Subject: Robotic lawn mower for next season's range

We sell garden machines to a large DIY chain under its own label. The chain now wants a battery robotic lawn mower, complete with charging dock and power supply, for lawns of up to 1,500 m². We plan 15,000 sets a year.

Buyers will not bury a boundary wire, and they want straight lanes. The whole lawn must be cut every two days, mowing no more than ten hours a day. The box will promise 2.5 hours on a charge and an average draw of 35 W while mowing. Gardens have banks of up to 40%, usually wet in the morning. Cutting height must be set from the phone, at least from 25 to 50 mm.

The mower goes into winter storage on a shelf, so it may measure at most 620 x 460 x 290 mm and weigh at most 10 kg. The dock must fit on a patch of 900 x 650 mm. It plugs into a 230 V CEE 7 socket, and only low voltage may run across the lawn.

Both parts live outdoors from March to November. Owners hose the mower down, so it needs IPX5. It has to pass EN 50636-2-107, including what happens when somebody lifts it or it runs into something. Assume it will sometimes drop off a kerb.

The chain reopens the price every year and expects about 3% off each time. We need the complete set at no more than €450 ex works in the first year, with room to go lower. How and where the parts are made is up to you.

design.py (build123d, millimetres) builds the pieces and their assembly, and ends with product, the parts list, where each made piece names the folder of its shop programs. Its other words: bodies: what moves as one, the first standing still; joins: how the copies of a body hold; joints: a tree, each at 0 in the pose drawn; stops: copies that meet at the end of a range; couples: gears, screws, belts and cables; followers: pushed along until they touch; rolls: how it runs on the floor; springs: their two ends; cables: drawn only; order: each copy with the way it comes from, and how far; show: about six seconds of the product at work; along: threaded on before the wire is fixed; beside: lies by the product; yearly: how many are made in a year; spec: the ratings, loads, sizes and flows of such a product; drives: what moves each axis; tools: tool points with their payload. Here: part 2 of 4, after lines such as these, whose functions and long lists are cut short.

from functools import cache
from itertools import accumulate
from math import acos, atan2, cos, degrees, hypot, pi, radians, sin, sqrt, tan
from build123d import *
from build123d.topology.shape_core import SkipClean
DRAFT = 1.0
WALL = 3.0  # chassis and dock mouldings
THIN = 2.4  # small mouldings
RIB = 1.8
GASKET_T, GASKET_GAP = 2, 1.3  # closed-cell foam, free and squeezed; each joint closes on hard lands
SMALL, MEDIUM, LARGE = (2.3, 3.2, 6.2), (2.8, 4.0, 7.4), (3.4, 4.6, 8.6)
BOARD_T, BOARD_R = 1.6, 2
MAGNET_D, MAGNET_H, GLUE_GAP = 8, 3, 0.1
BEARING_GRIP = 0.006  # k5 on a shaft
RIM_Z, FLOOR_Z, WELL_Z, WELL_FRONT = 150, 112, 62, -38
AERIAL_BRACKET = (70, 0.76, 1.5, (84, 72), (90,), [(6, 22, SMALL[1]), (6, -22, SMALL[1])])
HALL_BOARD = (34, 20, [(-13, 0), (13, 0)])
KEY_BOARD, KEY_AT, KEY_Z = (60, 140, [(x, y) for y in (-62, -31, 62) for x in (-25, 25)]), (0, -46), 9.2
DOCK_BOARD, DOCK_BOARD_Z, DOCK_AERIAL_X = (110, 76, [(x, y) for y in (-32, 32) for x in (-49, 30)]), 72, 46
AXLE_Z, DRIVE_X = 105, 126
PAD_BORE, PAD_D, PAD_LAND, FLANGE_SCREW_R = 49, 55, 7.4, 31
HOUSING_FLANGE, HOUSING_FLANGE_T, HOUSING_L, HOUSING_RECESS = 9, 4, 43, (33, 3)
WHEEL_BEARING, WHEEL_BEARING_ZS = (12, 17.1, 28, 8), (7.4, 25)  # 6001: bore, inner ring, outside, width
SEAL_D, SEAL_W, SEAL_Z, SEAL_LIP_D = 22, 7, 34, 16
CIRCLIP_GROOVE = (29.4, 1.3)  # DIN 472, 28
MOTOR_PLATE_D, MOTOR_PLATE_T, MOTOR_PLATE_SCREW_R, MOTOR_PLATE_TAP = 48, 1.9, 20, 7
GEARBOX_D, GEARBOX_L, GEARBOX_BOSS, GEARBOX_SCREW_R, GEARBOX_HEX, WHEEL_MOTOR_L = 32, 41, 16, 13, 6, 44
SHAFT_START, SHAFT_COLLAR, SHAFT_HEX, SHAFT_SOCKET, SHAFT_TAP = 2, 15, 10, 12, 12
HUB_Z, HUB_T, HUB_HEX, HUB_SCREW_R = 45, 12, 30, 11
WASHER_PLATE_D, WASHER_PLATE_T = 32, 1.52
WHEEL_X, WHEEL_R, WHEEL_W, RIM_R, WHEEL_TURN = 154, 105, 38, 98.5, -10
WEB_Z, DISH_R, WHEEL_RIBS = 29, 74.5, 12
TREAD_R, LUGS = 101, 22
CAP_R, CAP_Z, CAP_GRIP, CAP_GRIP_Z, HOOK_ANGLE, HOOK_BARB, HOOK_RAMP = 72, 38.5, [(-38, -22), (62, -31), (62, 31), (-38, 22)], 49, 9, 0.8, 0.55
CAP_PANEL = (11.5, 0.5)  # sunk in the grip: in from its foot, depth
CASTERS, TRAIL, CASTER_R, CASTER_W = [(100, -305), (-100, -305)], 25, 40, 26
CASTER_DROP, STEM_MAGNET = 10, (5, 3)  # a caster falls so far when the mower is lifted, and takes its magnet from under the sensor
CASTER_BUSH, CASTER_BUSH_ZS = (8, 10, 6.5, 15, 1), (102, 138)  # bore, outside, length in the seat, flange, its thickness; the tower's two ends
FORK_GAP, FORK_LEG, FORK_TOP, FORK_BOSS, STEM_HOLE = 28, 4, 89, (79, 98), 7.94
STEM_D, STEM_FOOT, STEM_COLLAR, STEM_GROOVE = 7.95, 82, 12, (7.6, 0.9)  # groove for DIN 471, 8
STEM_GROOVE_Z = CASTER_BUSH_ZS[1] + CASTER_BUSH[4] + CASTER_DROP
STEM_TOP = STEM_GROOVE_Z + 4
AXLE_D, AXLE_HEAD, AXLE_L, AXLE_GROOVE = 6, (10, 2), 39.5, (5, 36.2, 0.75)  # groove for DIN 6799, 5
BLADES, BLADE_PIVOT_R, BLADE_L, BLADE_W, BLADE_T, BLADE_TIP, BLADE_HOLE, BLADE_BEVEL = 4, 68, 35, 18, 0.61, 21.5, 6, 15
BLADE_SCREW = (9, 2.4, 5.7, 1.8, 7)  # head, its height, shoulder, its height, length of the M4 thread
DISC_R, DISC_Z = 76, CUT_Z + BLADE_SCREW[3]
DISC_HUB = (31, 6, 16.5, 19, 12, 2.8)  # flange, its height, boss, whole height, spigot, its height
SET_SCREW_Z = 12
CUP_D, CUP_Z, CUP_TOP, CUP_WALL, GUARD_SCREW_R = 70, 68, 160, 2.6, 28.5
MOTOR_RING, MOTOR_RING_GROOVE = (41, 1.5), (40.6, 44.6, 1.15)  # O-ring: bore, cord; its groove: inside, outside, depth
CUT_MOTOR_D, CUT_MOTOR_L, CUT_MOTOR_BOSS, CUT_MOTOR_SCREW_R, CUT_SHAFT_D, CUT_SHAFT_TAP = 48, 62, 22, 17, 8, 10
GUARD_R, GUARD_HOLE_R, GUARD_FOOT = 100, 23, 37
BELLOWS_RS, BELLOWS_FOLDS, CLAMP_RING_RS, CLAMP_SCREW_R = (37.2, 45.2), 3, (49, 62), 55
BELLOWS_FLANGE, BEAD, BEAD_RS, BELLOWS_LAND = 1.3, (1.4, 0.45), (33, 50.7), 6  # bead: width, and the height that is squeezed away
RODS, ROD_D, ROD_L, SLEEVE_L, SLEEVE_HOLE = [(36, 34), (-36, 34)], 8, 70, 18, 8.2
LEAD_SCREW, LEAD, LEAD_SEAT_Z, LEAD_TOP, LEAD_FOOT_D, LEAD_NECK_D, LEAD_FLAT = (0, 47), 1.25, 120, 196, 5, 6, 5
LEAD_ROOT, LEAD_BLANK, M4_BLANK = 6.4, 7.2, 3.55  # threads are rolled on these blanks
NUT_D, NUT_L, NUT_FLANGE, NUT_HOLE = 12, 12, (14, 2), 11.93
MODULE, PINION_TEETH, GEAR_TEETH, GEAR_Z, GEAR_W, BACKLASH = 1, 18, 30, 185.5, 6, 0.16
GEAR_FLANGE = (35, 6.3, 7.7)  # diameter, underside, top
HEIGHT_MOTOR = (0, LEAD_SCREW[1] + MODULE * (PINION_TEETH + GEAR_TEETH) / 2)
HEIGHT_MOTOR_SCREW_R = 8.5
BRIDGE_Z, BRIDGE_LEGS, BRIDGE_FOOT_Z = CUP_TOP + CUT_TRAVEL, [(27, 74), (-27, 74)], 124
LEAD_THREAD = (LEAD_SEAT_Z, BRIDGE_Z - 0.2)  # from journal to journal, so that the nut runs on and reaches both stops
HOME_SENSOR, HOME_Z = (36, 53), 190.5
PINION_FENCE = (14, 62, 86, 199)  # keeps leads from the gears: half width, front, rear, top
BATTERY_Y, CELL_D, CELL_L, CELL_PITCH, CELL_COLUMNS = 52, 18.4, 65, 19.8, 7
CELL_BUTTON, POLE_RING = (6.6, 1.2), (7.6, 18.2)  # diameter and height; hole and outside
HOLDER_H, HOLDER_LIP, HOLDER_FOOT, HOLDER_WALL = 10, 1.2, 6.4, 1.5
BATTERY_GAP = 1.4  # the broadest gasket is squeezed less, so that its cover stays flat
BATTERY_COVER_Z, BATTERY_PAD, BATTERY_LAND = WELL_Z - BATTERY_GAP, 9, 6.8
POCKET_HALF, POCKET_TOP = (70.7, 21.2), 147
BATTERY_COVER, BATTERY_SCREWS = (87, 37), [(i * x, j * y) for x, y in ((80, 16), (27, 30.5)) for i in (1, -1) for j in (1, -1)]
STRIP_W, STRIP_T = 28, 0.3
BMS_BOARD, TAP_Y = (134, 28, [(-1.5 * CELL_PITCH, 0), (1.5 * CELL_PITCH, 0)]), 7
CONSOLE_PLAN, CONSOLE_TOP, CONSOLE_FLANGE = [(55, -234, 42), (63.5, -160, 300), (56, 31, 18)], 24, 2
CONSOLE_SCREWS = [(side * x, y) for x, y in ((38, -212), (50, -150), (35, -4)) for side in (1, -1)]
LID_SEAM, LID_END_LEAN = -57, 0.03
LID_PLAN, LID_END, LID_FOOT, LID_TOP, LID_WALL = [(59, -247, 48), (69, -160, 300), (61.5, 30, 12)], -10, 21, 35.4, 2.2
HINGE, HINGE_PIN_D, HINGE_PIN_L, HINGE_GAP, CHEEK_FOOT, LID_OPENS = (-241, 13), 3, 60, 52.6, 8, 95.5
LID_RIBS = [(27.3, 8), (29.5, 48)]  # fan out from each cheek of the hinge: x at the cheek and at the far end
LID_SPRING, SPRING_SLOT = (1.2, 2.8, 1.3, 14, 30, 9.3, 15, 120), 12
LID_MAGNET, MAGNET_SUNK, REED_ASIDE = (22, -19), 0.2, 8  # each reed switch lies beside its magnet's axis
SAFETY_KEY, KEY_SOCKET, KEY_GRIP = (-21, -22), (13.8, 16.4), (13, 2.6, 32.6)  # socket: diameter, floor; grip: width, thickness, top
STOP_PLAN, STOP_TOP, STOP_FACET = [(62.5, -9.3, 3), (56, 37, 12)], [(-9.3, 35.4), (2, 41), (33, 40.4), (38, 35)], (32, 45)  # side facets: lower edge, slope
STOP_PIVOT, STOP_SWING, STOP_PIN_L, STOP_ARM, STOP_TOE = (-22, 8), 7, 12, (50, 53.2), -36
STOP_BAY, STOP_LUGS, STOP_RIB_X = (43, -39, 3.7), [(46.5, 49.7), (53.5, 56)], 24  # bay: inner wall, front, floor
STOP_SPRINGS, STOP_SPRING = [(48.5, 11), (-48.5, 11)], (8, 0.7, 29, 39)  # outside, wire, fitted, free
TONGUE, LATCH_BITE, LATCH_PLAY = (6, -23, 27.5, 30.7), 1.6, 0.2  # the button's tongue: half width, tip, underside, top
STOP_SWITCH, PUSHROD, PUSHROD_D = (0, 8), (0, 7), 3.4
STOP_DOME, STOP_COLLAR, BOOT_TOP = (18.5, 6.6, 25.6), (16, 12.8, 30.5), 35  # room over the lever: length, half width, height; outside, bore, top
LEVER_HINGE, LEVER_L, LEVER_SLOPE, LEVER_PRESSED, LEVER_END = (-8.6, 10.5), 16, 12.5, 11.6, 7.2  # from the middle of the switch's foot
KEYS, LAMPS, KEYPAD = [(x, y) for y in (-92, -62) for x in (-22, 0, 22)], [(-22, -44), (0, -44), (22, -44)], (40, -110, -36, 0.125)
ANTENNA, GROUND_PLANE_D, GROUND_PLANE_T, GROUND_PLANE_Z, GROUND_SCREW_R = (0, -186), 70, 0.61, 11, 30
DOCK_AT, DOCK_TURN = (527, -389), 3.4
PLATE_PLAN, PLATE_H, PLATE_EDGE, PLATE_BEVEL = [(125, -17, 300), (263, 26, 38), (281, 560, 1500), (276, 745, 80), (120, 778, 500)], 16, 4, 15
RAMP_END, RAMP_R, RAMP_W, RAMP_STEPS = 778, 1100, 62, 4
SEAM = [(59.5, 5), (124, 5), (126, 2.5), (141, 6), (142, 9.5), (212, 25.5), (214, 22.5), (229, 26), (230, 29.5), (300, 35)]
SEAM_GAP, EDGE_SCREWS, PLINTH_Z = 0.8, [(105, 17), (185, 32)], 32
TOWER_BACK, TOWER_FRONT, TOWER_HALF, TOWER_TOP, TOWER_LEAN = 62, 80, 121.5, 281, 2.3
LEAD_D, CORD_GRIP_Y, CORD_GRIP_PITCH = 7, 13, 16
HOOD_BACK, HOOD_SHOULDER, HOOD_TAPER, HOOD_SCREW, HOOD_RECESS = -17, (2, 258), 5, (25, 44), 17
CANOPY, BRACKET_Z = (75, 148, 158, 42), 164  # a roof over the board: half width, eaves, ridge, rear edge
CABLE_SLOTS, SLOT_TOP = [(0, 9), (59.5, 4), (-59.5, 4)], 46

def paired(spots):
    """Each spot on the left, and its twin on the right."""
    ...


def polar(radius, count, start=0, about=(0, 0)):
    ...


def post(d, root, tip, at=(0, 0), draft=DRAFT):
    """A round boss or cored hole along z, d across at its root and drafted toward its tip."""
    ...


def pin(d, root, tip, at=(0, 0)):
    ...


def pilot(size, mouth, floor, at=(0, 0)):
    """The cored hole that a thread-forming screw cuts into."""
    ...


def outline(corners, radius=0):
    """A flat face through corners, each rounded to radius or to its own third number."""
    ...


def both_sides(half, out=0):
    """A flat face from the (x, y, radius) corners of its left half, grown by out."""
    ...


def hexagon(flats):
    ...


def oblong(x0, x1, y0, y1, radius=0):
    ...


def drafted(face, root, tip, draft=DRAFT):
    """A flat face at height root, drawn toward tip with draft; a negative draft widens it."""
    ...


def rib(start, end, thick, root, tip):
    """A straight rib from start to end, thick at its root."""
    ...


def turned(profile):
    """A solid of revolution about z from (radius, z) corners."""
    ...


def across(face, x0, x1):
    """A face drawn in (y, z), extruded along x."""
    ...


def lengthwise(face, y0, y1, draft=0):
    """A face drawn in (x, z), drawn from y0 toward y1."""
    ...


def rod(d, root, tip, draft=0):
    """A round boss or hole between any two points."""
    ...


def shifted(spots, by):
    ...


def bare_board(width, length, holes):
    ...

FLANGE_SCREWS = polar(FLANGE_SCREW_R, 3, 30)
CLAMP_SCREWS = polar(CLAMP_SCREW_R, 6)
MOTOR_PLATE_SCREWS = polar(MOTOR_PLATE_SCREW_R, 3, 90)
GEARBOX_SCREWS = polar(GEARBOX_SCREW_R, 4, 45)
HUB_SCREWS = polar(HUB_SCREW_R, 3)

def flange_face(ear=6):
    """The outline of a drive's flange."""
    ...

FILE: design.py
def housing_casting():
    """The flange housing as it leaves the die, before its bore is made."""
    flange, top = HOUSING_FLANGE, HOUSING_FLANGE + HOUSING_FLANGE_T
    with BuildPart() as casting:
        add(turned([(0, 0), (18.1, 0), (18.5, flange), (18, top), (17.3, SEAL_Z + 1), (14.6, SEAL_Z + 3), (14.3, HOUSING_L), (0, HOUSING_L)]))
        add(drafted(flange_face(), flange, top, 2))
        add([post(7.8, flange, 0, at, 2) for at in MOTOR_PLATE_SCREWS])
        gusset = across(outline([(0, top - 1), (27, top - 1), (27, top + 0.5), (16, SEAL_Z - 4), (0, SEAL_Z - 4)]), -3, 3)
        with PolarLocations(0, 3):
            add(gusset & drafted(oblong(-1.8, 1.8, 15, 30), top - 1, SEAL_Z, 1.5))
        add([post(LARGE[1], flange, top + 1, at, -4) for at in FLANGE_SCREWS], mode=Mode.SUBTRACT)
    return casting.part


def housing_bore():
    """(radius, z) corners of the bore: screw heads' recess, circlip groove, bearing seat, seal seat and lip."""
    seat, width = WHEEL_BEARING[2] / 2, WHEEL_BEARING[3]
    (recess, deep), (groove, slot), (first, second) = HOUSING_RECESS, CIRCLIP_GROOVE, WHEEL_BEARING_ZS
    return [(recess / 2, 0), (recess / 2, deep), (seat + 0.5, deep), (seat, deep + 0.8), (seat, first - slot), (groove / 2, first - slot), (groove / 2, first), (seat, first),
            (seat, second + width), (SEAL_D / 2 + 0.3, second + width), (SEAL_D / 2, second + width + 0.7), (SEAL_D / 2, SEAL_Z + SEAL_W),
            (SEAL_LIP_D / 2, SEAL_Z + SEAL_W), (SEAL_LIP_D / 2, HOUSING_L)]


def tapped(d, mouth, floor, at=(0, 0)):
    """A blind hole at its thread's size, with the tap drill's hole running on beyond it."""
    way = 1 if floor > mouth else -1
    drill, run_on = {3: (2.5, 1.5), 4: (3.3, 2), 5: (4.2, 2.5)}[d]
    end = floor + way * run_on
    return turned([(0, mouth), (d / 2, mouth), (d / 2, floor), (drill / 2, floor), (drill / 2, end), (0, end + way * 0.3 * drill)]).moved(Pos(*at))


def make_flange_housing():
    """Carries the wheel shaft in two 6001 bearings, so that the gearbox bears torque only."""
    with BuildPart() as housing:
        add(housing_casting())
        add(turned([(0, 0), *housing_bore(), (0, HOUSING_L)]), mode=Mode.SUBTRACT)
        add([tapped(3, 0, MOTOR_PLATE_TAP, at) for at in MOTOR_PLATE_SCREWS], mode=Mode.SUBTRACT)
    return housing.part


def make_drive_gasket():
    with BuildPart() as gasket:
        with BuildSketch():
            Circle(PAD_D / 2 + 1)
            with Locations(FLANGE_SCREWS):
                Circle(PAD_LAND / 2 + 0.15, mode=Mode.SUBTRACT)
            Circle(MOTOR_PLATE_D / 2 + 0.1, mode=Mode.SUBTRACT)
        extrude(amount=GASKET_T)
    return gasket.part


def make_motor_plate():
    with BuildPart() as plate:
        with BuildSketch():
            Circle(MOTOR_PLATE_D / 2)
            Circle(GEARBOX_BOSS / 2 + 0.05, mode=Mode.SUBTRACT)
            with Locations(MOTOR_PLATE_SCREWS + GEARBOX_SCREWS):
                Circle(SMALL[1] / 2, mode=Mode.SUBTRACT)
        extrude(amount=MOTOR_PLATE_T)
    return plate.part


def shaft_profile():
    """(radius, z) corners of the wheel shaft, from its inner end."""
    r, collar, end = (WHEEL_BEARING[0] + BEARING_GRIP) / 2, SHAFT_COLLAR / 2, HUB_Z + HUB_T - 0.2
    first, second = WHEEL_BEARING_ZS[0] + WHEEL_BEARING[3], WHEEL_BEARING_ZS[1]
    return [(r - 0.5, SHAFT_START), (r, SHAFT_START + 0.5), (r, first), (collar, first), (collar, second), (r, second), (r, end - 2.5), (r - 1, end)]


def make_wheel_shaft():
    """A hexagon socket takes the gearbox's shaft; the hub sits on the hexagon at the outer end."""
    profile = shaft_profile()
    end = profile[-1][1]
    with BuildPart() as shaft:
        add(turned([(0, SHAFT_START), *profile, (0, end)]))
        add(pin(SHAFT_COLLAR, HUB_Z, end) - drafted(hexagon(SHAFT_HEX), HUB_Z, end, 0), mode=Mode.SUBTRACT)
        deep = SHAFT_START + SHAFT_SOCKET + 2
        add(turned([(0, SHAFT_START), (GEARBOX_HEX / 2, SHAFT_START), (GEARBOX_HEX / 2, deep), (0, deep + 0.3 * GEARBOX_HEX)]), mode=Mode.SUBTRACT)
        add([drafted(hexagon(GEARBOX_HEX + 0.06), SHAFT_START, SHAFT_START + SHAFT_SOCKET, 0), tapped(5, end, end - SHAFT_TAP)], mode=Mode.SUBTRACT)
    return shaft.part


def hub_blank():
    with BuildPart() as blank:
        with BuildSketch():
            add(outline(polar(HUB_HEX / sqrt(3), 6), 2))
            add(hexagon(SHAFT_HEX + 0.08), mode=Mode.SUBTRACT)
        extrude(amount=HUB_T)
    return blank.part


def make_wheel_hub():
    with BuildPart() as hub:
        add(hub_blank())
        add([pin(4, 0, HUB_T, at) for at in HUB_SCREWS], mode=Mode.SUBTRACT)
    return hub.part


def make_washer_plate():
    """Spreads the screws' load on a wheel, and on the cutting disc."""
    with BuildPart() as plate:
        with BuildSketch():
            Circle(WASHER_PLATE_D / 2)
            Circle(5.3 / 2, mode=Mode.SUBTRACT)
            with Locations(HUB_SCREWS):
                Circle(4.3 / 2, mode=Mode.SUBTRACT)
        extrude(amount=WASHER_PLATE_T)
    return plate.part


def rim_seat():
    """(radius, z) corners of the face that the tyre is moulded on."""
    return [(RIM_R - 0.4, 0), (RIM_R, WHEEL_W - 2.5), (RIM_R - 4.5, WHEEL_W - 2.5), (RIM_R - 4.6, WHEEL_W)]


def sector(profile, angle, middle):
    """A profile in (radius, z), swung through angle about middle."""
    return Solid.revolve(Plane.XZ * outline(profile), angle, Axis.Z).rotate(Axis.Z, middle - angle / 2)


HOOKS = (60, 180, 300)


@cache
def make_drive_wheel():
    """Dished wheel, ribbed on its inner side."""
    web, face, socket = WEB_Z + WALL, WHEEL_W - WALL, HUB_Z + DRIVE_X - WHEEL_X + 1
    with BuildPart() as wheel:
        add(turned([*rim_seat(), (DISH_R + 4.5, WHEEL_W), (DISH_R, web), (0, web), (0, WEB_Z), (DISH_R + 1.5, WEB_Z), (DISH_R + 6, face),
                    (RIM_R - 7.6, face), (RIM_R - 7.4, face - 2.5), (RIM_R - 3.1, face - 2.5), (RIM_R - 2.7, 0)]))
        add(drafted(outline(polar(HUB_HEX / sqrt(3) + 3.6, 6), 4), WEB_Z, socket))
        spoke = turned([(0, socket + 1), (24, socket + 1), (RIM_R - 2, 8), (RIM_R - 2, face - 1), (RIM_R - 6, face - 1), (RIM_R - 6, face + 1), (DISH_R + 5, face + 1), (DISH_R + 0.8, WEB_Z + 1), (0, WEB_Z + 1)])
        with PolarLocations(0, WHEEL_RIBS, 15):
            add(spoke & rib((HUB_HEX / 2 + 2, 0), (RIM_R, 0), RIB + 0.5, WHEEL_W, 0))
        add(drafted(outline(polar(HUB_HEX / sqrt(3) + 0.1, 6), 2), WEB_Z, socket - 1, -0.55), mode=Mode.SUBTRACT)
        add([post(4.4, WEB_Z, web + 1, at, -DRAFT) for at in HUB_SCREWS] + [post(5.5, WEB_Z, web + 1, draft=-DRAFT)], mode=Mode.SUBTRACT)
        add([sector([(CAP_R - 3, WEB_Z), (CAP_R + 0.15, WEB_Z), (CAP_R + 0.25, web), (CAP_R - 3.1, web)], HOOK_ANGLE + 0.6, at) for at in HOOKS], mode=Mode.SUBTRACT)
    return wheel.part


@cache
def make_tyre():
    """Soft tread: a middle rib, and staggered lugs toward both shoulders."""
    middle = WHEEL_W / 2
    with BuildPart() as tyre:
        add(turned([*rim_seat(), (RIM_R - 0.5, WHEEL_W), (TREAD_R - 0.3, WHEEL_W - 3), (TREAD_R, middle + 1.7), (WHEEL_R, middle + 1.3), (WHEEL_R, middle - 1.3),
                    (TREAD_R, middle - 1.7), (TREAD_R - 0.4, 0)]))
        for way, start in ((1, 0), (-1, 180 / LUGS)):
            steps = [(0, WHEEL_R - 0.1, 1.8), (13.5, WHEEL_R - 0.6, 1.6), (17.5, TREAD_R + 0.3, 1.5)]
            lug = Solid.make_loft([oblong(RIM_R + 0.3, r, -half, half).outer_wire().moved(Pos(0, 0, middle + way * z)) for z, r, half in steps], True)
            with PolarLocations(0, LUGS, start):
                add(lug)
    return tyre.part


def make_hub_cap():
    """Snaps into the wheel's dish on three hooks; their ramps let go when it is prised."""
    web, under = WEB_Z + WALL, CAP_Z - 2.2
    with BuildPart() as cap:
        add(turned([(0, CAP_Z), (CAP_R - 2.2, CAP_Z), (CAP_R - 0.15, CAP_Z - 1.5), (CAP_R - 0.05, web), (CAP_R - 1.6, web), (CAP_R - 1.8, under), (0, under)]))
        add(drafted(outline(CAP_GRIP, 13), CAP_Z, CAP_GRIP_Z, 38))
        fillet(cap.edges().group_by(Axis.Z)[-1], 3)
        add(drafted(Face(outline(CAP_GRIP, 13).outer_wire().offset_2d(-CAP_PANEL[0])), CAP_GRIP_Z - CAP_PANEL[1], CAP_GRIP_Z + 0.1, -30), mode=Mode.SUBTRACT)
        hollow = Face(outline(CAP_GRIP, 13).outer_wire().offset_2d(-1.2))
        add(drafted(hollow, under, CAP_GRIP_Z - 2.2, 38), mode=Mode.SUBTRACT)
        add([sector([(CAP_R - 3, web), (CAP_R + 1, web), (CAP_R + 1, under), (CAP_R - 3, under)], HOOK_ANGLE + 4, at) for at in HOOKS], mode=Mode.SUBTRACT)
        hook = [(CAP_R - 1.85, CAP_Z - 1.6), (CAP_R - 0.05, CAP_Z - 1.6), (CAP_R + 0.05, WEB_Z - 0.05), (CAP_R + HOOK_BARB, WEB_Z - HOOK_RAMP), (CAP_R + HOOK_BARB - 0.05, WEB_Z - 1),
                (CAP_R - 0.6, WEB_Z - 3), (CAP_R - 1.5, WEB_Z - 3)]
        add([sector(hook, HOOK_ANGLE, at) for at in HOOKS])
    return cap.part


# ======== Casters


def fork_moulding():
    """About the stem's axis, with the wheel trailing toward +y; the stem's hole is still to come."""
    half, under = FORK_GAP / 2, FORK_TOP - WALL
    side = outline([(-13, FORK_TOP), (-12.5, FORK_TOP - 14), (TRAIL + 8, CASTER_R - 26, 8), (TRAIL + 11, FORK_TOP)])
    with BuildPart() as fork:
        add(drafted(oblong(-half - FORK_LEG - 0.55, half + FORK_LEG + 0.55, -13, TRAIL + 11, 4), FORK_TOP, 12, 0.7))
        add(across(side, -30, 30), mode=Mode.INTERSECT)
        add(drafted(oblong(-half + 0.35, half - 0.35, -10, TRAIL + 30, 2), under, 10, -0.7), mode=Mode.SUBTRACT)
        add([post(14.4, FORK_TOP, FORK_BOSS[1]), post(14.4, under, FORK_BOSS[0]), rib((-half - 1, 0), (half + 1, 0), RIB, under, FORK_BOSS[0] + 1)])
        add(rod(AXLE_D + 0.1, (-30, TRAIL, CASTER_R), (30, TRAIL, CASTER_R)), mode=Mode.SUBTRACT)
    return fork.part


def make_caster_fork():
    with BuildPart() as fork:
        add(fork_moulding())
        add(pin(STEM_HOLE, *FORK_BOSS), mode=Mode.SUBTRACT)
    return fork.part


def make_caster_wheel():
    hub, rim, bore = FORK_GAP / 2 - 0.3, CASTER_W / 2, AXLE_D / 2 + 0.12
    half = [(bore, 0), (bore + 0.15, hub), (5.8, hub), (6.1, 1.5), (CASTER_R - 3.6, 1.5), (CASTER_R - 3.4, rim), (CASTER_R - 1.6, rim), (CASTER_R - 0.3, rim - 4), (CASTER_R, 0)]
    with BuildPart() as wheel:
        add(turned([*half, *[(r, -z) for r, z in half[-2:0:-1]]]))
        with PolarLocations(0, 6):
            add([rib((5, 0), (CASTER_R - 2, 0), RIB, 0, way * (rim - 3)) for way in (1, -1)])
    return wheel.part


def stem_profile():
    r, run, collar, seat = CASTER_BUSH[0] / 2, STEM_D / 2, STEM_COLLAR / 2, CASTER_BUSH_ZS[0] - CASTER_BUSH[4]
    pocket, floor = (STEM_MAGNET[0] + GLUE_GAP) / 2, STEM_TOP - STEM_MAGNET[1]
    return [(0, STEM_FOOT), (r - 0.5, STEM_FOOT), (r, STEM_FOOT + 0.8), (r, FORK_BOSS[1]), (collar, FORK_BOSS[1]), (collar, seat),
            (run, seat), (run, STEM_TOP - 0.6), (r - 0.5, STEM_TOP), (pocket, STEM_TOP), (pocket, floor), (0, floor)]


def ring(inner, outer, z0, z1):
    """A plain ring between two diameters."""
    return turned([(inner / 2, z0), (outer / 2, z0), (outer / 2, z1), (inner / 2, z1)])


def make_caster_stem():
    """Knurled into the fork below its collar; it turns and slides in two bushes above it, and carries a magnet in its top."""
    with BuildPart() as stem:
        add(turned(stem_profile()))
        add(ring(STEM_GROOVE[0], STEM_COLLAR, STEM_GROOVE_Z, STEM_GROOVE_Z + STEM_GROOVE[1]), mode=Mode.SUBTRACT)
    return stem.part


def axle_profile():
    r, (head, high) = AXLE_D / 2, AXLE_HEAD
    return [(0, -high), (head / 2 - 0.5, -high), (head / 2, 0.5 - high), (head / 2, 0), (r, 0), (r, AXLE_L - 0.5), (r - 0.5, AXLE_L), (0, AXLE_L)]


def make_caster_axle():
    groove, z, width = AXLE_GROOVE
    with BuildPart() as axle:
        add(turned(axle_profile()))
        add(ring(groove, AXLE_D + 1, z, z + width), mode=Mode.SUBTRACT)
    return axle.part


# ======== Cutting unit

CUT_MOTOR_SCREWS = polar(CUT_MOTOR_SCREW_R, 3, 30)
GUARD_SCREWS = polar(GUARD_SCREW_R, 6)
BLADE_PIVOTS = polar(BLADE_PIVOT_R, BLADES)
HEIGHT_MOTOR_SCREWS = polar(HEIGHT_MOTOR_SCREW_R, 4, 45, HEIGHT_MOTOR)
HOME_SCREWS = shifted(HALL_BOARD[2], HOME_SENSOR)
HOME_MAGNET = (HOME_SENSOR[0], HOME_SENSOR[1] - 2)
GUARD_Z = CUP_Z - BELLOWS_FLANGE
CLAMP_Z = FLOOR_Z - BELLOWS_FLANGE
CUP_BORES = [*[(at, SLEEVE_HOLE, SLEEVE_L) for at in RODS], (LEAD_SCREW, NUT_HOLE, NUT_L)]


def cup_moulding():
    """The motor cup, with the three holes of its wing still to come."""
    floor, wing, sleeve = CUP_Z + CUP_WALL, CUP_TOP - CUP_WALL, CUP_TOP - SLEEVE_L
    with BuildPart() as room:
        add(post(CUP_D - 2 * CUP_WALL, CUP_TOP, floor, draft=0.6))
        add([post(7, floor, floor + 10, at) for at in GUARD_SCREWS], mode=Mode.SUBTRACT)
    with BuildPart() as cup:
        add(post(CUP_D, CUP_TOP, CUP_Z, draft=0.6))
        add(drafted(outline([(-30, 14), (30, 14), (45, 30), (44, 58.5), (-6, 58.5), (-47, 40)], 6), CUP_TOP, wing))
        add([*[post(13.4, CUP_TOP, sleeve, at, 0.6) for at in RODS], post(NUT_D + 5.4, CUP_TOP, CUP_TOP - NUT_L, LEAD_SCREW), post(12, CUP_TOP, CUP_TOP - 5, HOME_MAGNET)])
        add([*[rib((0, 0), at, THIN, CUP_TOP, sleeve + 1) for at in RODS], *[rib(LEAD_SCREW, at, RIB, CUP_TOP, CUP_TOP - NUT_L + 1) for at in (*RODS, (0, 0))]])
        add(room.part, mode=Mode.SUBTRACT)
        add([pin(MAGNET_D + GLUE_GAP, CUP_TOP - MAGNET_H, CUP_TOP, HOME_MAGNET), pin(CUT_MOTOR_BOSS + 0.15, CUP_Z, floor), *[post(4.3, CUP_Z, floor + 1, at, -DRAFT) for at in CUT_MOTOR_SCREWS],
             *[pilot(SMALL, CUP_Z, floor + 8, at) for at in GUARD_SCREWS], ring(*MOTOR_RING_GROOVE[:2], floor - MOTOR_RING_GROOVE[2], floor)], mode=Mode.SUBTRACT)
    return cup.part


def make_motor_cup():
    """Holds the cutting motor with air round it; its wing slides on the rods and carries the height nut."""
    with BuildPart() as cup:
        add(cup_moulding())
        add([pin(d, CUP_TOP - length, CUP_TOP, at) for at, d, length in CUP_BORES], mode=Mode.SUBTRACT)
    return cup.part


def nut_profile():
    r, (flange, high) = NUT_D / 2, NUT_FLANGE
    return [(flange / 2, -high), (flange / 2, 0), (r, 0), (r, NUT_L - 0.6), (r - 0.6, NUT_L)]


def make_height_nut():
    """Knurled into the cup's wing from below, so that its flange bears the load."""
    with BuildPart() as nut:
        add(turned([(4, -NUT_FLANGE[1]), *nut_profile(), (4, NUT_L)]))
    return nut.part


LEAD_FLAT_Z, LEAD_GROOVE_Z = BRIDGE_Z + WALL + 0.3, GEAR_Z + GEAR_FLANGE[2] + 0.05


def lead_screw_profile(thread=8.0):
    """Both journals are thinner than the thread's root, and the thread runs right out at each end; the lower one has a lead-in."""
    foot, neck, root, floor, (start, end) = LEAD_FOOT_D / 2, LEAD_NECK_D / 2, LEAD_ROOT / 2, FLOOR_Z + WALL, LEAD_THREAD
    run = thread / 2 - root
    return [(0, floor), (foot - 0.5, floor), (foot, floor + 0.5), (foot, start), (root, start), (thread / 2, start + run), (thread / 2, end),
            (neck, end), (neck, LEAD_TOP - 0.5), (neck - 0.5, LEAD_TOP), (0, LEAD_TOP)]


def make_height_screw():
    """M8, self-locking; a flat at its top takes the gear, and a clip keeps it on."""
    groove, _, width = AXLE_GROOVE
    with BuildPart() as screw:
        add(turned(lead_screw_profile()))
        add(ring(groove, LEAD_NECK_D + 1, LEAD_GROOVE_Z, LEAD_GROOVE_Z + width), mode=Mode.SUBTRACT)
        add(drafted(oblong(LEAD_FLAT - LEAD_NECK_D / 2, 5, -5, 5), LEAD_FLAT_Z, LEAD_TOP, 0), mode=Mode.SUBTRACT)
    return screw.part


def gear_face(teeth, start):
    """Involute teeth of 20 degrees; the first one points to the angle start."""
    pitch = MODULE * teeth / 2
    base, root, tip = pitch * cos(radians(20)), pitch - 1.25 * MODULE, pitch + MODULE
    involute = lambda r: tan(acos(base / r)) - acos(base / r)
    half = lambda r: degrees((pi * MODULE - BACKLASH) / (4 * pitch) + involute(pitch) - involute(max(r, base)))
    at = lambda r, angle: (r * cos(radians(angle)), r * sin(radians(angle)))
    low = max(base, root + 0.3)
    with BuildSketch() as gear:
        with BuildLine():
            for middle in (start + 360 * k / teeth for k in range(teeth)):
                for side in (-1, 1):
                    Line(at(root, middle + side * (half(low) + 0.8)), at(low, middle + side * half(low)))
                    ThreePointArc(*[at(r, middle + side * half(r)) for r in (low, (low + tip) / 2, tip)])
                Line(at(tip, middle - half(tip)), at(tip, middle + half(tip)))
                Line(at(root, middle + half(low) + 0.8), at(root, middle + 360 / teeth - half(low) - 0.8))
        make_face()
    return gear.face()


def flatted(d, flat, z0, z1):
    """A round with one flat, which faces +x."""
    return pin(d, z0, z1) - drafted(oblong(flat - d / 2, d, -d, d), z0, z1, 0)


def make_height_gear():
    """Slips on the screw's flat; its flange reaches over the pinion and keeps that on its shaft."""
    (flange, under, top), hub, rim = GEAR_FLANGE, LEAD_NECK_D / 2 + 2, MODULE * (GEAR_TEETH / 2 - 1.25) - 2
    with BuildPart() as gear:
        extrude(gear_face(GEAR_TEETH, 90), under, dir=(0, 0, 1))
        add([post(flange, under, top), post(2 * hub, 0, LEAD_FLAT_Z - GEAR_Z)])
        add(turned([(hub, 2.4), (rim, 2.4), (rim + 0.1, top), (hub - 0.1, top)]), mode=Mode.SUBTRACT)
        add(flatted(LEAD_NECK_D + 0.1, LEAD_FLAT + 0.1, -5, top), mode=Mode.SUBTRACT)
    return gear.part


def make_height_pinion():
    hub, rim = 4, MODULE * (PINION_TEETH / 2 - 1.25) - 2
    with BuildPart() as pinion:
        extrude(gear_face(PINION_TEETH, 0), GEAR_W, dir=(0, 0, 1))
        add(turned([(hub, 2.4), (rim, 2.4), (rim + 0.1, GEAR_W), (hub - 0.1, GEAR_W)]), mode=Mode.SUBTRACT)
        add(flatted(3.96, 3.46, 0, GEAR_W), mode=Mode.SUBTRACT)
    return pinion.part


def make_bridge():
    """Ties the rods' tops, bears the height screw and carries its motor."""
    top, rim, plan = BRIDGE_Z + WALL, BRIDGE_Z + 6.5, (-46, 57, 24, 87)
    with BuildPart() as bridge:
        add(drafted(oblong(*plan, 8), BRIDGE_Z, rim))
        add(drafted(oblong(*[edge + way * 2.2 for edge, way in zip(plan, (1, -1, 1, -1))], 5.8), top, rim + 1, -DRAFT), mode=Mode.SUBTRACT)
        add([*[post(16.6, BRIDGE_Z, BRIDGE_FOOT_Z, at) for at in BRIDGE_LEGS], *[post(13, BRIDGE_Z, BRIDGE_Z + 7.4, at) for at in RODS],
             *[post(SMALL[2], top, HOME_Z, at) for at in HOME_SCREWS]])
        half, front, rear, fence_top = PINION_FENCE
        add(drafted(outline([(-half, front), (half, front), (half, rear, 8), (-half, rear, 8)]), top, fence_top, 0.6)
            - drafted(oblong(2 - half, half - 2, front - 8, rear - 2, 6), top, fence_top + 1, -0.6))
        add([*[post(11.8, top, BRIDGE_FOOT_Z + THIN, at) for at in BRIDGE_LEGS], *[post(MEDIUM[1], BRIDGE_FOOT_Z, BRIDGE_FOOT_Z + 4, at, -DRAFT) for at in BRIDGE_LEGS],
             *[pin(ROD_D + 0.05, BRIDGE_Z, FLOOR_Z + WALL + ROD_L + 0.1, at) for at in RODS], pin(LEAD_NECK_D + 0.2, BRIDGE_Z, top, LEAD_SCREW), pin(12.1, BRIDGE_Z, top, HEIGHT_MOTOR),
             *[post(2.7, BRIDGE_Z, top + 1, at, -DRAFT) for at in HEIGHT_MOTOR_SCREWS], *[pilot(SMALL, HOME_Z, BRIDGE_Z + 1.8, at) for at in HOME_SCREWS]], mode=Mode.SUBTRACT)
    return bridge.part


BELLOWS_WALL = 1.8  # measured along the radius


def bellows_folds():
    """(radius, z) corners of the bellows' inner face, from the cup up to the chassis."""
    low, high = CUP_Z + 1.7, CLAMP_Z - 3.5
    return [(BELLOWS_RS[k % 2], low + (high - low) * k / (2 * BELLOWS_FOLDS)) for k in range(2 * BELLOWS_FOLDS + 1)]

def make_bellows():
    """Shuts the gap between the cup and the chassis. Each flange seals on a bead that lies on the dry side of its screws."""
    inner, neck, foot, top, (width, high) = bellows_folds(), BELLOWS_RS[0], CUP_Z, FLOOR_Z, BEAD
    with BuildPart() as bellows:
        add(turned([(GUARD_HOLE_R, GUARD_Z), (neck + BELLOWS_WALL, GUARD_Z), *[(r + BELLOWS_WALL, z) for r, z in inner], (neck + BELLOWS_WALL, CLAMP_Z), (CLAMP_RING_RS[1] - 1, CLAMP_Z),
                    (CLAMP_RING_RS[1] - 1, top), (neck, top), *inner[::-1], (neck, foot), (GUARD_HOLE_R, foot)]))
        add([turned([(r - width / 2, z), (r + width / 2, z), (r + width / 4, z + high), (r - width / 4, z + high)]) for r, z in zip(BEAD_RS, (foot, top))])
        add([*[pin(BELLOWS_LAND + 0.2, GUARD_Z, foot, at) for at in GUARD_SCREWS], *[pin(BELLOWS_LAND + 0.2, CLAMP_Z, top, at) for at in CLAMP_SCREWS]], mode=Mode.SUBTRACT)
    return bellows.part


def make_clamp_ring():
    inner, outer = CLAMP_RING_RS
    with BuildPart() as clamp:
        add(turned([(inner, 0), (outer, 0), (outer - 0.1, -5.5), (outer - 1.9, -5.5), (outer - 2, -WALL), (inner + 2, -WALL), (inner + 1.9, -5.5), (inner + 0.1, -5.5)]))
        add([post(BELLOWS_LAND, 0, BELLOWS_FLANGE, at) for at in CLAMP_SCREWS])
        add([post(SMALL[1], BELLOWS_FLANGE, -4, at, -DRAFT) for at in CLAMP_SCREWS], mode=Mode.SUBTRACT)
    return clamp.part


def make_guard():
    """Dish over the blades; its ring and the disc's make a labyrinth."""
    under = GUARD_Z - WALL
    with BuildPart() as guard:
        add(turned([(GUARD_HOLE_R + 0.1, GUARD_Z), (52, GUARD_Z, 20), (GUARD_R - 0.5, GUARD_Z - 8, 6), (GUARD_R, GUARD_FOOT), (GUARD_R - 2.4, GUARD_FOOT), (GUARD_R - 3.1, GUARD_Z - 10.4, 3.4),
                    (51.8, under, 17), (40.1, under), (39.9, under - 12), (38.3, under - 12), (38.1, under), (GUARD_HOLE_R, under)]))
        add([post(BELLOWS_LAND, GUARD_Z, CUP_Z, at) for at in GUARD_SCREWS])
        add([post(SMALL[1], under, CUP_Z + 1, at, -DRAFT) for at in GUARD_SCREWS], mode=Mode.SUBTRACT)
    return guard.part


def disc_hub_profile():
    flange, thick, boss, high, spigot, deep = DISC_HUB
    return [(spigot / 2 - 0.5, -deep), (spigot / 2, 0.5 - deep), (spigot / 2, 0), (flange / 2, 0), (flange / 2, thick), (boss / 2, thick), (boss / 2, high - 0.5), (boss / 2 - 0.5, high)]


def make_disc_hub():
    """Locked on the flat of the motor's shaft by a set screw; a screw in the shaft's end keeps hub and disc on."""
    profile, bore = disc_hub_profile(), (CUT_SHAFT_D + 0.02) / 2
    with BuildPart() as hub:
        add(turned([(bore, profile[0][1]), *profile, (bore, profile[-1][1])]))
        add([*[pin(4, 0, DISC_HUB[1], at) for at in HUB_SCREWS], rod(4, (0, 0, SET_SCREW_Z), (-10, 0, SET_SCREW_Z))], mode=Mode.SUBTRACT)
    return hub.part


def make_cutting_disc():
    with BuildPart() as disc:
        add(turned([(DISC_HUB[4] / 2 + 0.05, 0), (DISC_R, 0), (DISC_R - 0.1, 6), (DISC_R - 1.9, 6), (DISC_R - 2, WALL), (44.1, WALL), (43.9, 14), (42.3, 14), (42.1, WALL),
                    (DISC_HUB[4] / 2 + 0.05, WALL)]))
        with PolarLocations(0, 2 * BLADES):
            add(rib((43, 0), (DISC_R - 1, 0), RIB, 1, 5.5))
        add([post(10, 1, 10.4, at) for at in BLADE_PIVOTS])
        add([*[pin(5, 0, 8.6, at) for at in BLADE_PIVOTS], *[post(4.3, 0, WALL + 1, at, -DRAFT) for at in HUB_SCREWS]], mode=Mode.SUBTRACT)
    return disc.part


def make_blade():
    """About its pivot; both long edges are ground, so that it cuts either way."""
    half, run = BLADE_W / 2, BLADE_T / tan(radians(BLADE_BEVEL))
    with BuildPart() as blade:
        add(across(outline([(-half, 0), (half, 0), (half - run, BLADE_T), (run - half, BLADE_T)]), BLADE_TIP - BLADE_L, BLADE_TIP))
        add(pin(BLADE_HOLE, 0, BLADE_T), mode=Mode.SUBTRACT)
    return blade.part


BLADE_SOCKET = (3, 1.8)  # across flats, depth


def blade_screw_profile(thread=4.0):
    head, high, shoulder, step, length = BLADE_SCREW
    threaded = [(M4_BLANK / 2, step + 0.7), (thread / 2, step + 0.7)] if thread > M4_BLANK else []
    return [(0, -high), (head / 2 - 1, -high), (head / 2, -high + 1), (head / 2, 0), (shoulder / 2, 0), (shoulder / 2, step), (M4_BLANK / 2, step), *threaded,
            (thread / 2, step + length), (0, step + length)]


def make_blade_screw():
    """Shoulder screw on which a blade swings; its head bears the blade at z = 0."""
    with BuildPart() as screw:
        add(turned(blade_screw_profile()))
        add(drafted(hexagon(BLADE_SOCKET[0]), -BLADE_SCREW[1], BLADE_SOCKET[1] - BLADE_SCREW[1], 0), mode=Mode.SUBTRACT)
    return screw.part


# ======== Battery

CELL_XS = [(k - (CELL_COLUMNS - 1) / 2) * CELL_PITCH for k in range(CELL_COLUMNS)]
CELLS = [(x, side * CELL_PITCH / 2) for x in CELL_XS for side in (1, -1)]
CELL_GAPS = [(x + CELL_PITCH / 2, 0) for x in CELL_XS[:-1]]


def make_cell_holder():
    """The cells' ends lie on z = 0; the same piece serves above and below."""
    outside, reach = CELL_D + 2 * HOLDER_WALL + 0.2, CELL_XS[-1] + CELL_PITCH
    with BuildPart() as holder:
        add([post(outside, 0, HOLDER_H, at) for at in CELLS] + [drafted(oblong(CELL_XS[0], CELL_XS[-1], -CELL_PITCH / 2, CELL_PITCH / 2), 0, HOLDER_H, 0)])
        add([post(CELL_D + GLUE_GAP, 0, HOLDER_H, at, -0.6) for at in CELLS] + [post(6.4, HOLDER_H, 0, at) for at in CELL_GAPS if not any(abs(at[0] - x) < 1 for x, _ in BMS_BOARD[2])], mode=Mode.SUBTRACT)
        with BuildSketch():
            with Locations(CELLS):
                Circle(outside / 2)
            Rectangle(2 * reach, STRIP_W + 3, mode=Mode.SUBTRACT)
        extrude(amount=-HOLDER_LIP)
        add([post(SMALL[2], 0, -HOLDER_FOOT, at) for at in BMS_BOARD[2]])
        add([pilot(SMALL, -HOLDER_FOOT, 2.1, at) for at in BMS_BOARD[2]] + [post(6, HOLDER_H, 3.7, at) for at in BMS_BOARD[2]], mode=Mode.SUBTRACT)
    return holder.part


def make_pole_ring():
    """Lies round a cell's plus button and level with it: it keeps the strip off the can's rim, and the holder's lip bears on it."""
    with BuildPart() as insulator:
        with BuildSketch():
            Circle(POLE_RING[1] / 2)
            Circle(POLE_RING[0] / 2, mode=Mode.SUBTRACT)
        extrude(amount=CELL_BUTTON[1])
    return insulator.part


STRIP_HOLE, END_STRIP_W, STRIP_R = 10, 9, 3


def make_link_strip():
    """Spot-welded on four cells; a sense wire is soldered at its hole."""
    with BuildPart() as strip:
        with BuildSketch():
            RectangleRounded(STRIP_W, STRIP_W, STRIP_R)
            Circle(STRIP_HOLE / 2, mode=Mode.SUBTRACT)
        extrude(amount=STRIP_T)
    return strip.part


def make_end_strip():
    with BuildPart() as strip:
        with BuildSketch():
            RectangleRounded(END_STRIP_W, STRIP_W, STRIP_R)
            Circle(1.25, mode=Mode.SUBTRACT)  # for the pack's lead
        extrude(amount=STRIP_T)
    return strip.part


BMS_WIRES = {"B+": (CELL_XS[-1], 0), "B-": CELL_GAPS[0]}


def make_protection_board():
    with BuildPart() as board:
        add(bare_board(*BMS_BOARD))
        add([pin(1.6, 0, BOARD_T, at) for at in BMS_WIRES.values()], mode=Mode.SUBTRACT)
    return board.part


def make_battery_cover():
    (x, y), (inner_x, inner_y) = BATTERY_COVER, POCKET_HALF
    with BuildPart() as cover:
        add(drafted(oblong(-x, x, -y, y, 8), 0, -WALL, 1.5))
        add(drafted(oblong(-inner_x, inner_x, -inner_y, inner_y, 6), 0, HOLDER_FOOT - HOLDER_LIP - 0.05, 2))
        add(drafted(oblong(2 - inner_x, inner_x - 2, 2 - inner_y, inner_y - 2, 4), 0, HOLDER_FOOT, -DRAFT), mode=Mode.SUBTRACT)
        add([post(BATTERY_LAND, 0, BATTERY_GAP, at) for at in BATTERY_SCREWS])
        add([post(MEDIUM[1], BATTERY_GAP, -4, at, -DRAFT) for at in BATTERY_SCREWS], mode=Mode.SUBTRACT)
    return cover.part


def make_battery_pad():
    """A foam frame inside the cover's rim, which presses the pack up against the ledges of its pocket."""
    length, width = (2 * (half - 2.1) for half in POCKET_HALF)
    with BuildPart() as pad:
        with BuildSketch():
            RectangleRounded(length, width, 4)
            RectangleRounded(length - 2 * BATTERY_PAD, width - 2 * BATTERY_PAD, 3, mode=Mode.SUBTRACT)
        extrude(amount=BATTERY_PAD)
    return pad.part


def make_battery_gasket():
    with BuildPart() as gasket:
        with BuildSketch():
            RectangleRounded(2 * BATTERY_COVER[0], 2 * BATTERY_COVER[1], 8)
            RectangleRounded(2 * POCKET_HALF[0] + 2, 2 * POCKET_HALF[1] + 2, 7, mode=Mode.SUBTRACT)
            with Locations(BATTERY_SCREWS):
                Circle(BATTERY_LAND / 2 + 0.1, mode=Mode.SUBTRACT)
        extrude(amount=GASKET_T)
    return gasket.part


# ======== Console, lid and stop button

KEY_SCREWS = shifted(KEY_BOARD[2], KEY_AT)
GROUND_SCREWS = polar(GROUND_SCREW_R, 3, 90)
KEY_HOLE, LAMP_HOLE, LIGHT_PIPE_L = 16, 3, 11
SWITCH_Z, STOP_DOME_TOP, STOP_SEAT_Z = KEY_Z + BOARD_T, STOP_DOME[2] + THIN, STOP_BAY[2] + STOP_SPRING[2]
LATCH_Y = TONGUE[1] + LATCH_BITE  # rear face of the lid's catch


def capped(half, foot, top, draft, radius, depth=0.0):
    """A drafted block with a rounded top edge, depth under its outer surface."""
    with BuildPart() as block:
        add(drafted(both_sides(half, -depth), foot, top - depth, draft))
        fillet(block.edges().group_by(Axis.Z)[-1], radius - depth)
    return block.part


def hinge_line(d):
    return rod(d, (-40, *HINGE), (40, *HINGE))


def both(shapes):
    """Each shape on the left, and its twin on the right."""
    return [twin for shape in shapes for twin in (shape, shape.mirror(Plane.YZ))]


def pivot_line(d):
    """Through the stop button's left arm and the lugs beside it."""
    return rod(d, (STOP_BAY[0] + 2, *STOP_PIVOT), (70, *STOP_PIVOT))


def stop_dome(out, root, tip):
    (x, y), (long, wide, _) = PUSHROD, STOP_DOME
    return drafted(oblong(x - long - out, x + wide + out, y - wide - out, y + wide + out, 4 + out), root, tip)


def bay_plan(out=0.0):
    """The left one of two drained bays outside the console's sealed room, in which the stop button's arms and springs work."""
    inner, front, _ = STOP_BAY
    return oblong(inner - out, 70, front - out, 45, 2 + out)


@cache
def make_console():
    """Sealed on the roof; it holds the keypad, the aerials and the safety key, and bears the lid and the stop button."""
    foot, under, (y, z), (_, bay_front, floor) = GASKET_GAP, CONSOLE_TOP - THIN, HINGE, STOP_BAY
    (socket, socket_floor), (collar, bore, collar_top), knuckle = KEY_SOCKET, STOP_COLLAR, HINGE_GAP / 2 - 0.1
    with BuildPart() as room:
        add(capped(CONSOLE_PLAN, foot, CONSOLE_TOP, 2, 3.4, THIN))
        add([*both([drafted(bay_plan(THIN), foot, CONSOLE_TOP, -DRAFT)]), post(socket + 2 * THIN, under, socket_floor - THIN, SAFETY_KEY)], mode=Mode.SUBTRACT)
    with BuildPart() as knuckles:
        add(capped([(knuckle, y - 4, 3), (knuckle, y + 14, 3)], foot, z + 4.5, DRAFT, 2))
        add(drafted(oblong(-SPRING_SLOT, SPRING_SLOT, y - 6, y + 16), foot, z + 6, -DRAFT), mode=Mode.SUBTRACT)
    with BuildPart() as console:
        add([capped(CONSOLE_PLAN, foot, CONSOLE_TOP, 2, 3.4), drafted(both_sides(CONSOLE_PLAN, CONSOLE_FLANGE), foot, foot + 1.6), *knuckles.solids()])
        add(both([drafted(oblong(SPRING_SLOT + 4, knuckle - 4, y - 1.5, CONSOLE_PLAN[0][1] - CONSOLE_FLANGE, 1), foot, z + 2)]), mode=Mode.SUBTRACT)
        add([stop_dome(THIN, CONSOLE_TOP, STOP_DOME_TOP), pin(collar, STOP_DOME_TOP, collar_top, PUSHROD)])
        add(room.part, mode=Mode.SUBTRACT)
        add(both([drafted((bay_plan() & both_sides(CONSOLE_PLAN, -WALL)).face(), floor, CONSOLE_TOP + 1, -DRAFT), drafted(bay_plan(0.3), LID_FOOT - 0.5, CONSOLE_TOP + 1, -DRAFT),
                  drafted(oblong(STOP_ARM[0], 70, bay_front + 0.5, bay_front + 2.5), floor, CONSOLE_TOP, -DRAFT)]), mode=Mode.SUBTRACT)
        add(both([drafted(oblong(*xs, STOP_PIVOT[0] - 4.5, STOP_PIVOT[0] + 4.5, 0.5), floor, STOP_PIVOT[1] + 4.5, 0.6) for xs in STOP_LUGS]))
        add([post(STOP_SPRING[0] - 2 * STOP_SPRING[1] - 0.6, floor, floor + 2.5, at, 8) for at in STOP_SPRINGS])
        bosses = [*[(MEDIUM, at, 0) for at in CONSOLE_SCREWS], *[(SMALL, at, SWITCH_Z) for at in KEY_SCREWS],
                  *[(SMALL, at, GROUND_PLANE_Z + GROUND_PLANE_T) for at in shifted(GROUND_SCREWS, ANTENNA)]]
        add([post(size[2], under, tip, at, 0.6) for size, at, tip in bosses])
        add([pilot(size, tip, under - 0.4, at) for size, at, tip in bosses], mode=Mode.SUBTRACT)
        add([post(d, under, CONSOLE_TOP + 1, at, -DRAFT) for d, spots in ((KEY_HOLE, KEYS), (LAMP_HOLE, LAMPS)) for at in spots], mode=Mode.SUBTRACT)
        add([stop_dome(0, under, STOP_DOME[2]), post(bore, STOP_DOME[2], collar_top + 1, PUSHROD), post(socket, CONSOLE_TOP, socket_floor, SAFETY_KEY)], mode=Mode.SUBTRACT)
        add([hinge_line(HINGE_PIN_D), *both([pivot_line(HINGE_PIN_D)])], mode=Mode.SUBTRACT)
    return console.part


def make_console_gasket():
    with BuildPart() as gasket:
        with BuildSketch():
            add(both_sides(CONSOLE_PLAN, CONSOLE_FLANGE))
            add(both_sides(CONSOLE_PLAN, -THIN - 1).cut(*both([bay_plan(THIN + 1)])), mode=Mode.SUBTRACT)
        extrude(amount=GASKET_T, dir=(0, 0, 1))
    return gasket.part


def make_safety_key():
    """A plug with a magnet in its foot, which closes the main switch through the console's wall. The shut lid keeps it in."""
    (socket, floor), (wide, thick, top) = KEY_SOCKET, KEY_GRIP
    with BuildPart() as key:
        add([post(socket - 0.5, CONSOLE_TOP, floor), drafted(oblong(-wide / 2, wide / 2, -thick / 2, thick / 2, 1), CONSOLE_TOP, top)])
        add([pin(MAGNET_D + GLUE_GAP, floor, floor + MAGNET_H), post(7, floor + MAGNET_H, CONSOLE_TOP - THIN)], mode=Mode.SUBTRACT)
    return key.part


def make_keypad_film():
    half, front, rear, thick = KEYPAD
    with BuildPart() as film:
        extrude(oblong(-half, half, front, rear, 6), thick, dir=(0, 0, 1))
    return film.part


def make_keypad_board():
    return bare_board(*KEY_BOARD)


def make_ground_plane():
    with BuildPart() as plane:
        with BuildSketch():
            Circle(GROUND_PLANE_D / 2)
            with Locations(GROUND_SCREWS):
                Circle(SMALL[1] / 2, mode=Mode.SUBTRACT)
            Circle(2, mode=Mode.SUBTRACT)  # for the aerial's lead
        extrude(amount=GROUND_PLANE_T)
    return plane.part


def latch_window(rear):
    """Through the lid's catch, for the stop button's tongue."""
    half, _, low, high = TONGUE
    return lengthwise(oblong(-half - 0.5, half + 0.5, low - LATCH_PLAY, high + 0.8), LATCH_Y - WALL, rear)


@cache
def make_lid():
    """Black lid over the keypad. The stop button's tongue holds it shut; let go, it springs open until it leans on the surround. Its magnet works a reed switch."""
    under, y, outer, seat = LID_TOP - LID_WALL, HINGE[0], HINGE_PIN_L / 2 + 0.5, CONSOLE_TOP + MAGNET_H + MAGNET_SUNK
    room = capped(LID_PLAN, LID_FOOT, LID_TOP, 3, 7, LID_WALL)
    with BuildPart() as lid:
        add(capped(LID_PLAN, LID_FOOT, LID_TOP, 3, 7))
        add(room, mode=Mode.SUBTRACT)
        split(bisect_by=Plane((0, LID_END, LID_FOOT), z_dir=(0, -1, -LID_END_LEAN)))
        front, rear, within = LID_PLAN[0][1] + 1, y + 7.4, capped(LID_PLAN, LID_FOOT, LID_TOP, 3, 7, 1)
        side = outline([(front - 1, LID_FOOT), (front + 0.3, CHEEK_FOOT, 4), (y + 3.4, CHEEK_FOOT, 4), (rear + 0.2, LID_FOOT - 2), (rear + 0.3, LID_FOOT)])
        block = drafted(oblong(-outer, outer, front, rear), LID_FOOT, CHEEK_FOOT - 1, 0.6) & across(side, -40, 40)
        block += drafted(oblong(-outer, outer, front, rear), LID_FOOT, LID_TOP, -0.6) & within
        add(block - drafted(oblong(-HINGE_GAP / 2, HINGE_GAP / 2, front - 3, rear + 3), LID_TOP, 0, -0.6))
        taper = across(outline([(y, LID_TOP), (y, CONSOLE_TOP + 0.6), (y + 40, CONSOLE_TOP + 0.6), (y + 150, under + 0.5), (y + 150, LID_TOP)]), -50, 50)
        add(both([rib((start, y + 5), (end, y + 149), 1.6, under + 0.8, CONSOLE_TOP) & taper for start, end in LID_RIBS]))
        add(rib((-70, LID_SEAM), (70, LID_SEAM), 1, LID_TOP + 0.1, LID_TOP - 0.4), mode=Mode.SUBTRACT)
        add([post(12, under, CONSOLE_TOP, LID_MAGNET), rib((-TONGUE[0] - 4.5, LATCH_Y - THIN / 2), (TONGUE[0] + 4.5, LATCH_Y - THIN / 2), THIN, under, CONSOLE_TOP + 0.4)])
        add(latch_window(LATCH_Y + 1), mode=Mode.SUBTRACT)
        add([pin(MAGNET_D + GLUE_GAP, CONSOLE_TOP, seat, LID_MAGNET), post(7, seat, under, LID_MAGNET), hinge_line(HINGE_PIN_D + 0.3)], mode=Mode.SUBTRACT)
    return lid.part


def spring_legs():
    """(root, tip) of the lid spring's two legs, about the hinge's middle: the one on the console's wall, and the one on the lid's skirt."""
    _, r, pitch, turns, lean, short, long, _ = LID_SPRING
    half, along = pitch * (turns + (180 - lean) / 360) / 2, Vector(0, 0, 1).rotate(Axis.X, -lean)
    start, end = Vector(half, r, 0).rotate(Axis.X, -lean), Vector(-half, -r, 0)
    return [(start, start + along * short), (end, end + Vector(0, 0, long))]


def make_lid_spring():
    wire, r, *_ = LID_SPRING
    legs = spring_legs()
    half = legs[0][0].X + wire / 2
    with BuildPart() as spring:
        add(ring(2 * r - wire, 2 * r + wire, -half, half).rotate(Axis.Y, 90))
        add([rod(wire - 0.02, root, tip) for root, tip in legs])
    return spring.part


def stop_block(depth=0.0):
    """The button's cap, depth under its outer surface: a crease behind its sloping front, and a facet at each side."""
    ((x0, y0, _), (x1, y1, _)), (edge, slope) = STOP_PLAN, STOP_FACET
    side = [(y0 - 1, LID_FOOT - 3), (y0 - 1, STOP_TOP[0][1] - 0.5), *STOP_TOP[1:], (STOP_TOP[-1][0], LID_FOOT - 3)]
    outward = Vector(y1 - y0, x0 - x1, 0).normalized() * sin(radians(slope)) + Vector(0, 0, cos(radians(slope)))
    with BuildPart() as block:
        add(drafted(both_sides(STOP_PLAN, -depth), LID_FOOT, STOP_TOP[1][1] + 1, 1))
        add(across(grown(side, -depth), -70, 70), mode=Mode.INTERSECT)
        facet = Plane(Vector(x0, y0, edge) - outward * depth, z_dir=-outward)
        split(bisect_by=facet)
        split(bisect_by=Plane((-facet.origin.X, facet.origin.Y, facet.origin.Z), z_dir=(outward.X, -outward.Y, -outward.Z)))
        if not depth:
            fillet([e for e in block.edges() if min((e @ 0).Z, (e @ 1).Z) > STOP_TOP[2][1] - 0.1], 4)
    return block.part


def stop_notch():
    """Where the button's front wall passes over the console, and the room under its tongue."""
    return drafted(oblong(-59.2, 59.2, TONGUE[1] - 2, -3), LID_FOOT, TONGUE[2])


def landing(shape, z):
    """A shape of the button, cut off so that it stands level at height z when the button is pressed."""
    swing = Pos(0, *STOP_PIVOT) * Rot(STOP_SWING, 0, 0) * Pos(0, -STOP_PIVOT[0], -STOP_PIVOT[1])
    return shape.split(Plane(swing * Pos(0, 0, z)), Keep.TOP)


@cache
def make_stop_button():
    """Hinged on two arms well ahead of its cap, so that it swings freely wherever it is struck. Two toes stop it at the top, two ribs at the bottom.
    The tongue stands over the hinge, and so draws straight back out of the lid's catch."""
    root, within, (y, z), floor, front = 45, stop_block(1), STOP_PIVOT, STOP_BAY[2], STOP_PLAN[0][1] + 1
    half, tip, low, high = TONGUE
    with BuildPart() as button:
        add(stop_block())
        add([stop_block(LID_WALL), stop_notch()], mode=Mode.SUBTRACT)
        side = outline([(STOP_TOE - 1, LID_FOOT), (STOP_TOE - 1, floor), (STOP_TOE + 3, floor), (y - 4, z - 3.5), (y + 4, z - 3.5), (6, LID_FOOT)])
        arm = drafted(oblong(*STOP_ARM, STOP_TOE, 5), LID_FOOT, floor, 0.55) & across(side, 0, 70)
        add(both([arm, drafted(oblong(*STOP_ARM, front - 2, 5), LID_FOOT, low + 1, -0.55) & stop_block(), drafted(oblong(*STOP_ARM, front, 5), LID_FOOT, root, -0.55) & within]))
        add(across(outline([(tip, low), (tip, low + 0.4), (tip + 1.6, high), (front + 1, high + 1), (front + 1, low)]), -half, half) & drafted(oblong(-half, half, tip, front + 2), low, root))
        seat = ((4.6, 1.6, root, STOP_SEAT_Z), (2.9, 1.2, STOP_SEAT_Z, STOP_SEAT_Z - 3))
        add([rib(*polar(r, 2, turn, at), thick, top, foot) & within for at in STOP_SPRINGS for turn in (45, 135) for r, thick, top, foot in seat])
        add([post(5, root, BOOT_TOP, PUSHROD, 0.6) & within, landing(post(PUSHROD_D, BOOT_TOP, LID_FOOT, PUSHROD, 0.55), SWITCH_Z + LEVER_PRESSED)])
        add(both([landing(rib((STOP_RIB_X, front), (STOP_RIB_X, 24), 1.8, root, LID_FOOT) & within, CONSOLE_TOP)]))
        add(both([pivot_line(HINGE_PIN_D + 0.2)]), mode=Mode.SUBTRACT)
    return button.part


def make_stop_seal():
    """A thin boot, stretched over the console's collar and round the pushrod. It folds as the rod moves, and nothing slides in it."""
    collar, _, top = STOP_COLLAR
    r, hub = collar / 2, PUSHROD_D / 2 - 0.15
    with BuildPart() as boot:
        add(turned([(r - 0.2, STOP_DOME_TOP), (r + 1, STOP_DOME_TOP), (r + 0.9, top + 0.8), (r - 1.2, top + 0.8), (hub + 1.3, BOOT_TOP - 0.9), (hub + 1.2, BOOT_TOP), (hub, BOOT_TOP),
                    (hub, BOOT_TOP - 2), (hub + 1.1, BOOT_TOP - 2), (hub + 1.2, BOOT_TOP - 1.5), (r - 1.2, top + 0.2), (r - 1.1, top), (r - 0.2, top)]))
    return boot.part


def make_stop_spring():
    outside, wire, fitted, _ = STOP_SPRING
    return ring(outside - 2 * wire, outside, 0, fitted)


# ======== Dock

DOCK = Location((*DOCK_AT, 0), (0, 0, DOCK_TURN))
TOWER_INSIDE = TOWER_FRONT - WALL
DOCK_BOARD_Y = TOWER_INSIDE - 7
CORD_GRIP_SCREWS = paired([(CORD_GRIP_PITCH / 2, CORD_GRIP_Y)])
DOCK_BOARD_SCREWS = shifted(DOCK_BOARD[2], (0, DOCK_BOARD_Z))
BRACKET_SCREWS = [(aside, BRACKET_Z + along) for along, aside, _ in AERIAL_BRACKET[5]]
UPRIGHT_X = TOWER_HALF - (HOOD_SCREW[1] - PLATE_H) * tan(radians(TOWER_LEAN)) - HOOD_TAPER * (TOWER_BACK - HOOD_SCREW[0]) / (TOWER_BACK - HOOD_BACK) - WALL - 1.5


def slab(depth=0.0):
    """The dock plate and its edge covers as one block, depth under their outer surface."""
    bevel, top = atan2(PLATE_BEVEL, PLATE_H - PLATE_EDGE), PLATE_H - depth
    knee = PLATE_EDGE - depth * tan(bevel / 2)
    with BuildPart() as block:
        add([drafted(both_sides(PLATE_PLAN, -depth), knee, 0, -DRAFT), drafted(both_sides(PLATE_PLAN, -depth), knee, top, degrees(bevel))])
        tread, rise = RAMP_W / RAMP_STEPS, (PLATE_H - PLATE_EDGE - 1) / RAMP_STEPS
        ramp = [(RAMP_R - k * tread - run - 2, PLATE_EDGE + 1 + (k + part) * rise - depth) for k in range(RAMP_STEPS) for run, part in ((0, 0), (tread - 2, 0.65))]
        ramp = [*(ramp[:1] if depth else ramp), (RAMP_R - RAMP_W - 2, top)]
        add(sector([*ramp, (RAMP_R - RAMP_W - 4, top + 1), (RAMP_R + 30, top + 1), (RAMP_R + 30, ramp[0][1])], 40, 90).moved(Pos(0, RAMP_END - RAMP_R)), mode=Mode.SUBTRACT)
    return block.part


def behind_seam(out=0.0):
    """The plan of the left edge cover, grown by out."""
    face = outline([*SEAM, (SEAM[-1][0], -40), (SEAM[0][0], -40)])
    return Face(face.outer_wire().offset_2d(out, Kind.INTERSECTION))


def plinth(half, depth=0.0):
    """The foot of the tower's back, on which the hood stands."""
    return drafted(oblong(depth - half, half - depth, HOOD_BACK - 0.9 + depth, SEAM[0][1] - depth, 3.5 - depth), 0, PLINTH_Z - depth, 1.6)


def edge_cover_room():
    return drafted(behind_seam(SEAM_GAP / 2), 0, PLATE_H + 1, -DRAFT)


def plinth_slot():
    x, width = CABLE_SLOTS[0]
    return drafted(oblong(x - width / 2, x + width / 2, HOOD_BACK - 5, SEAM[0][1] + 1), PLATE_H, PLINTH_Z + 1, -DRAFT)
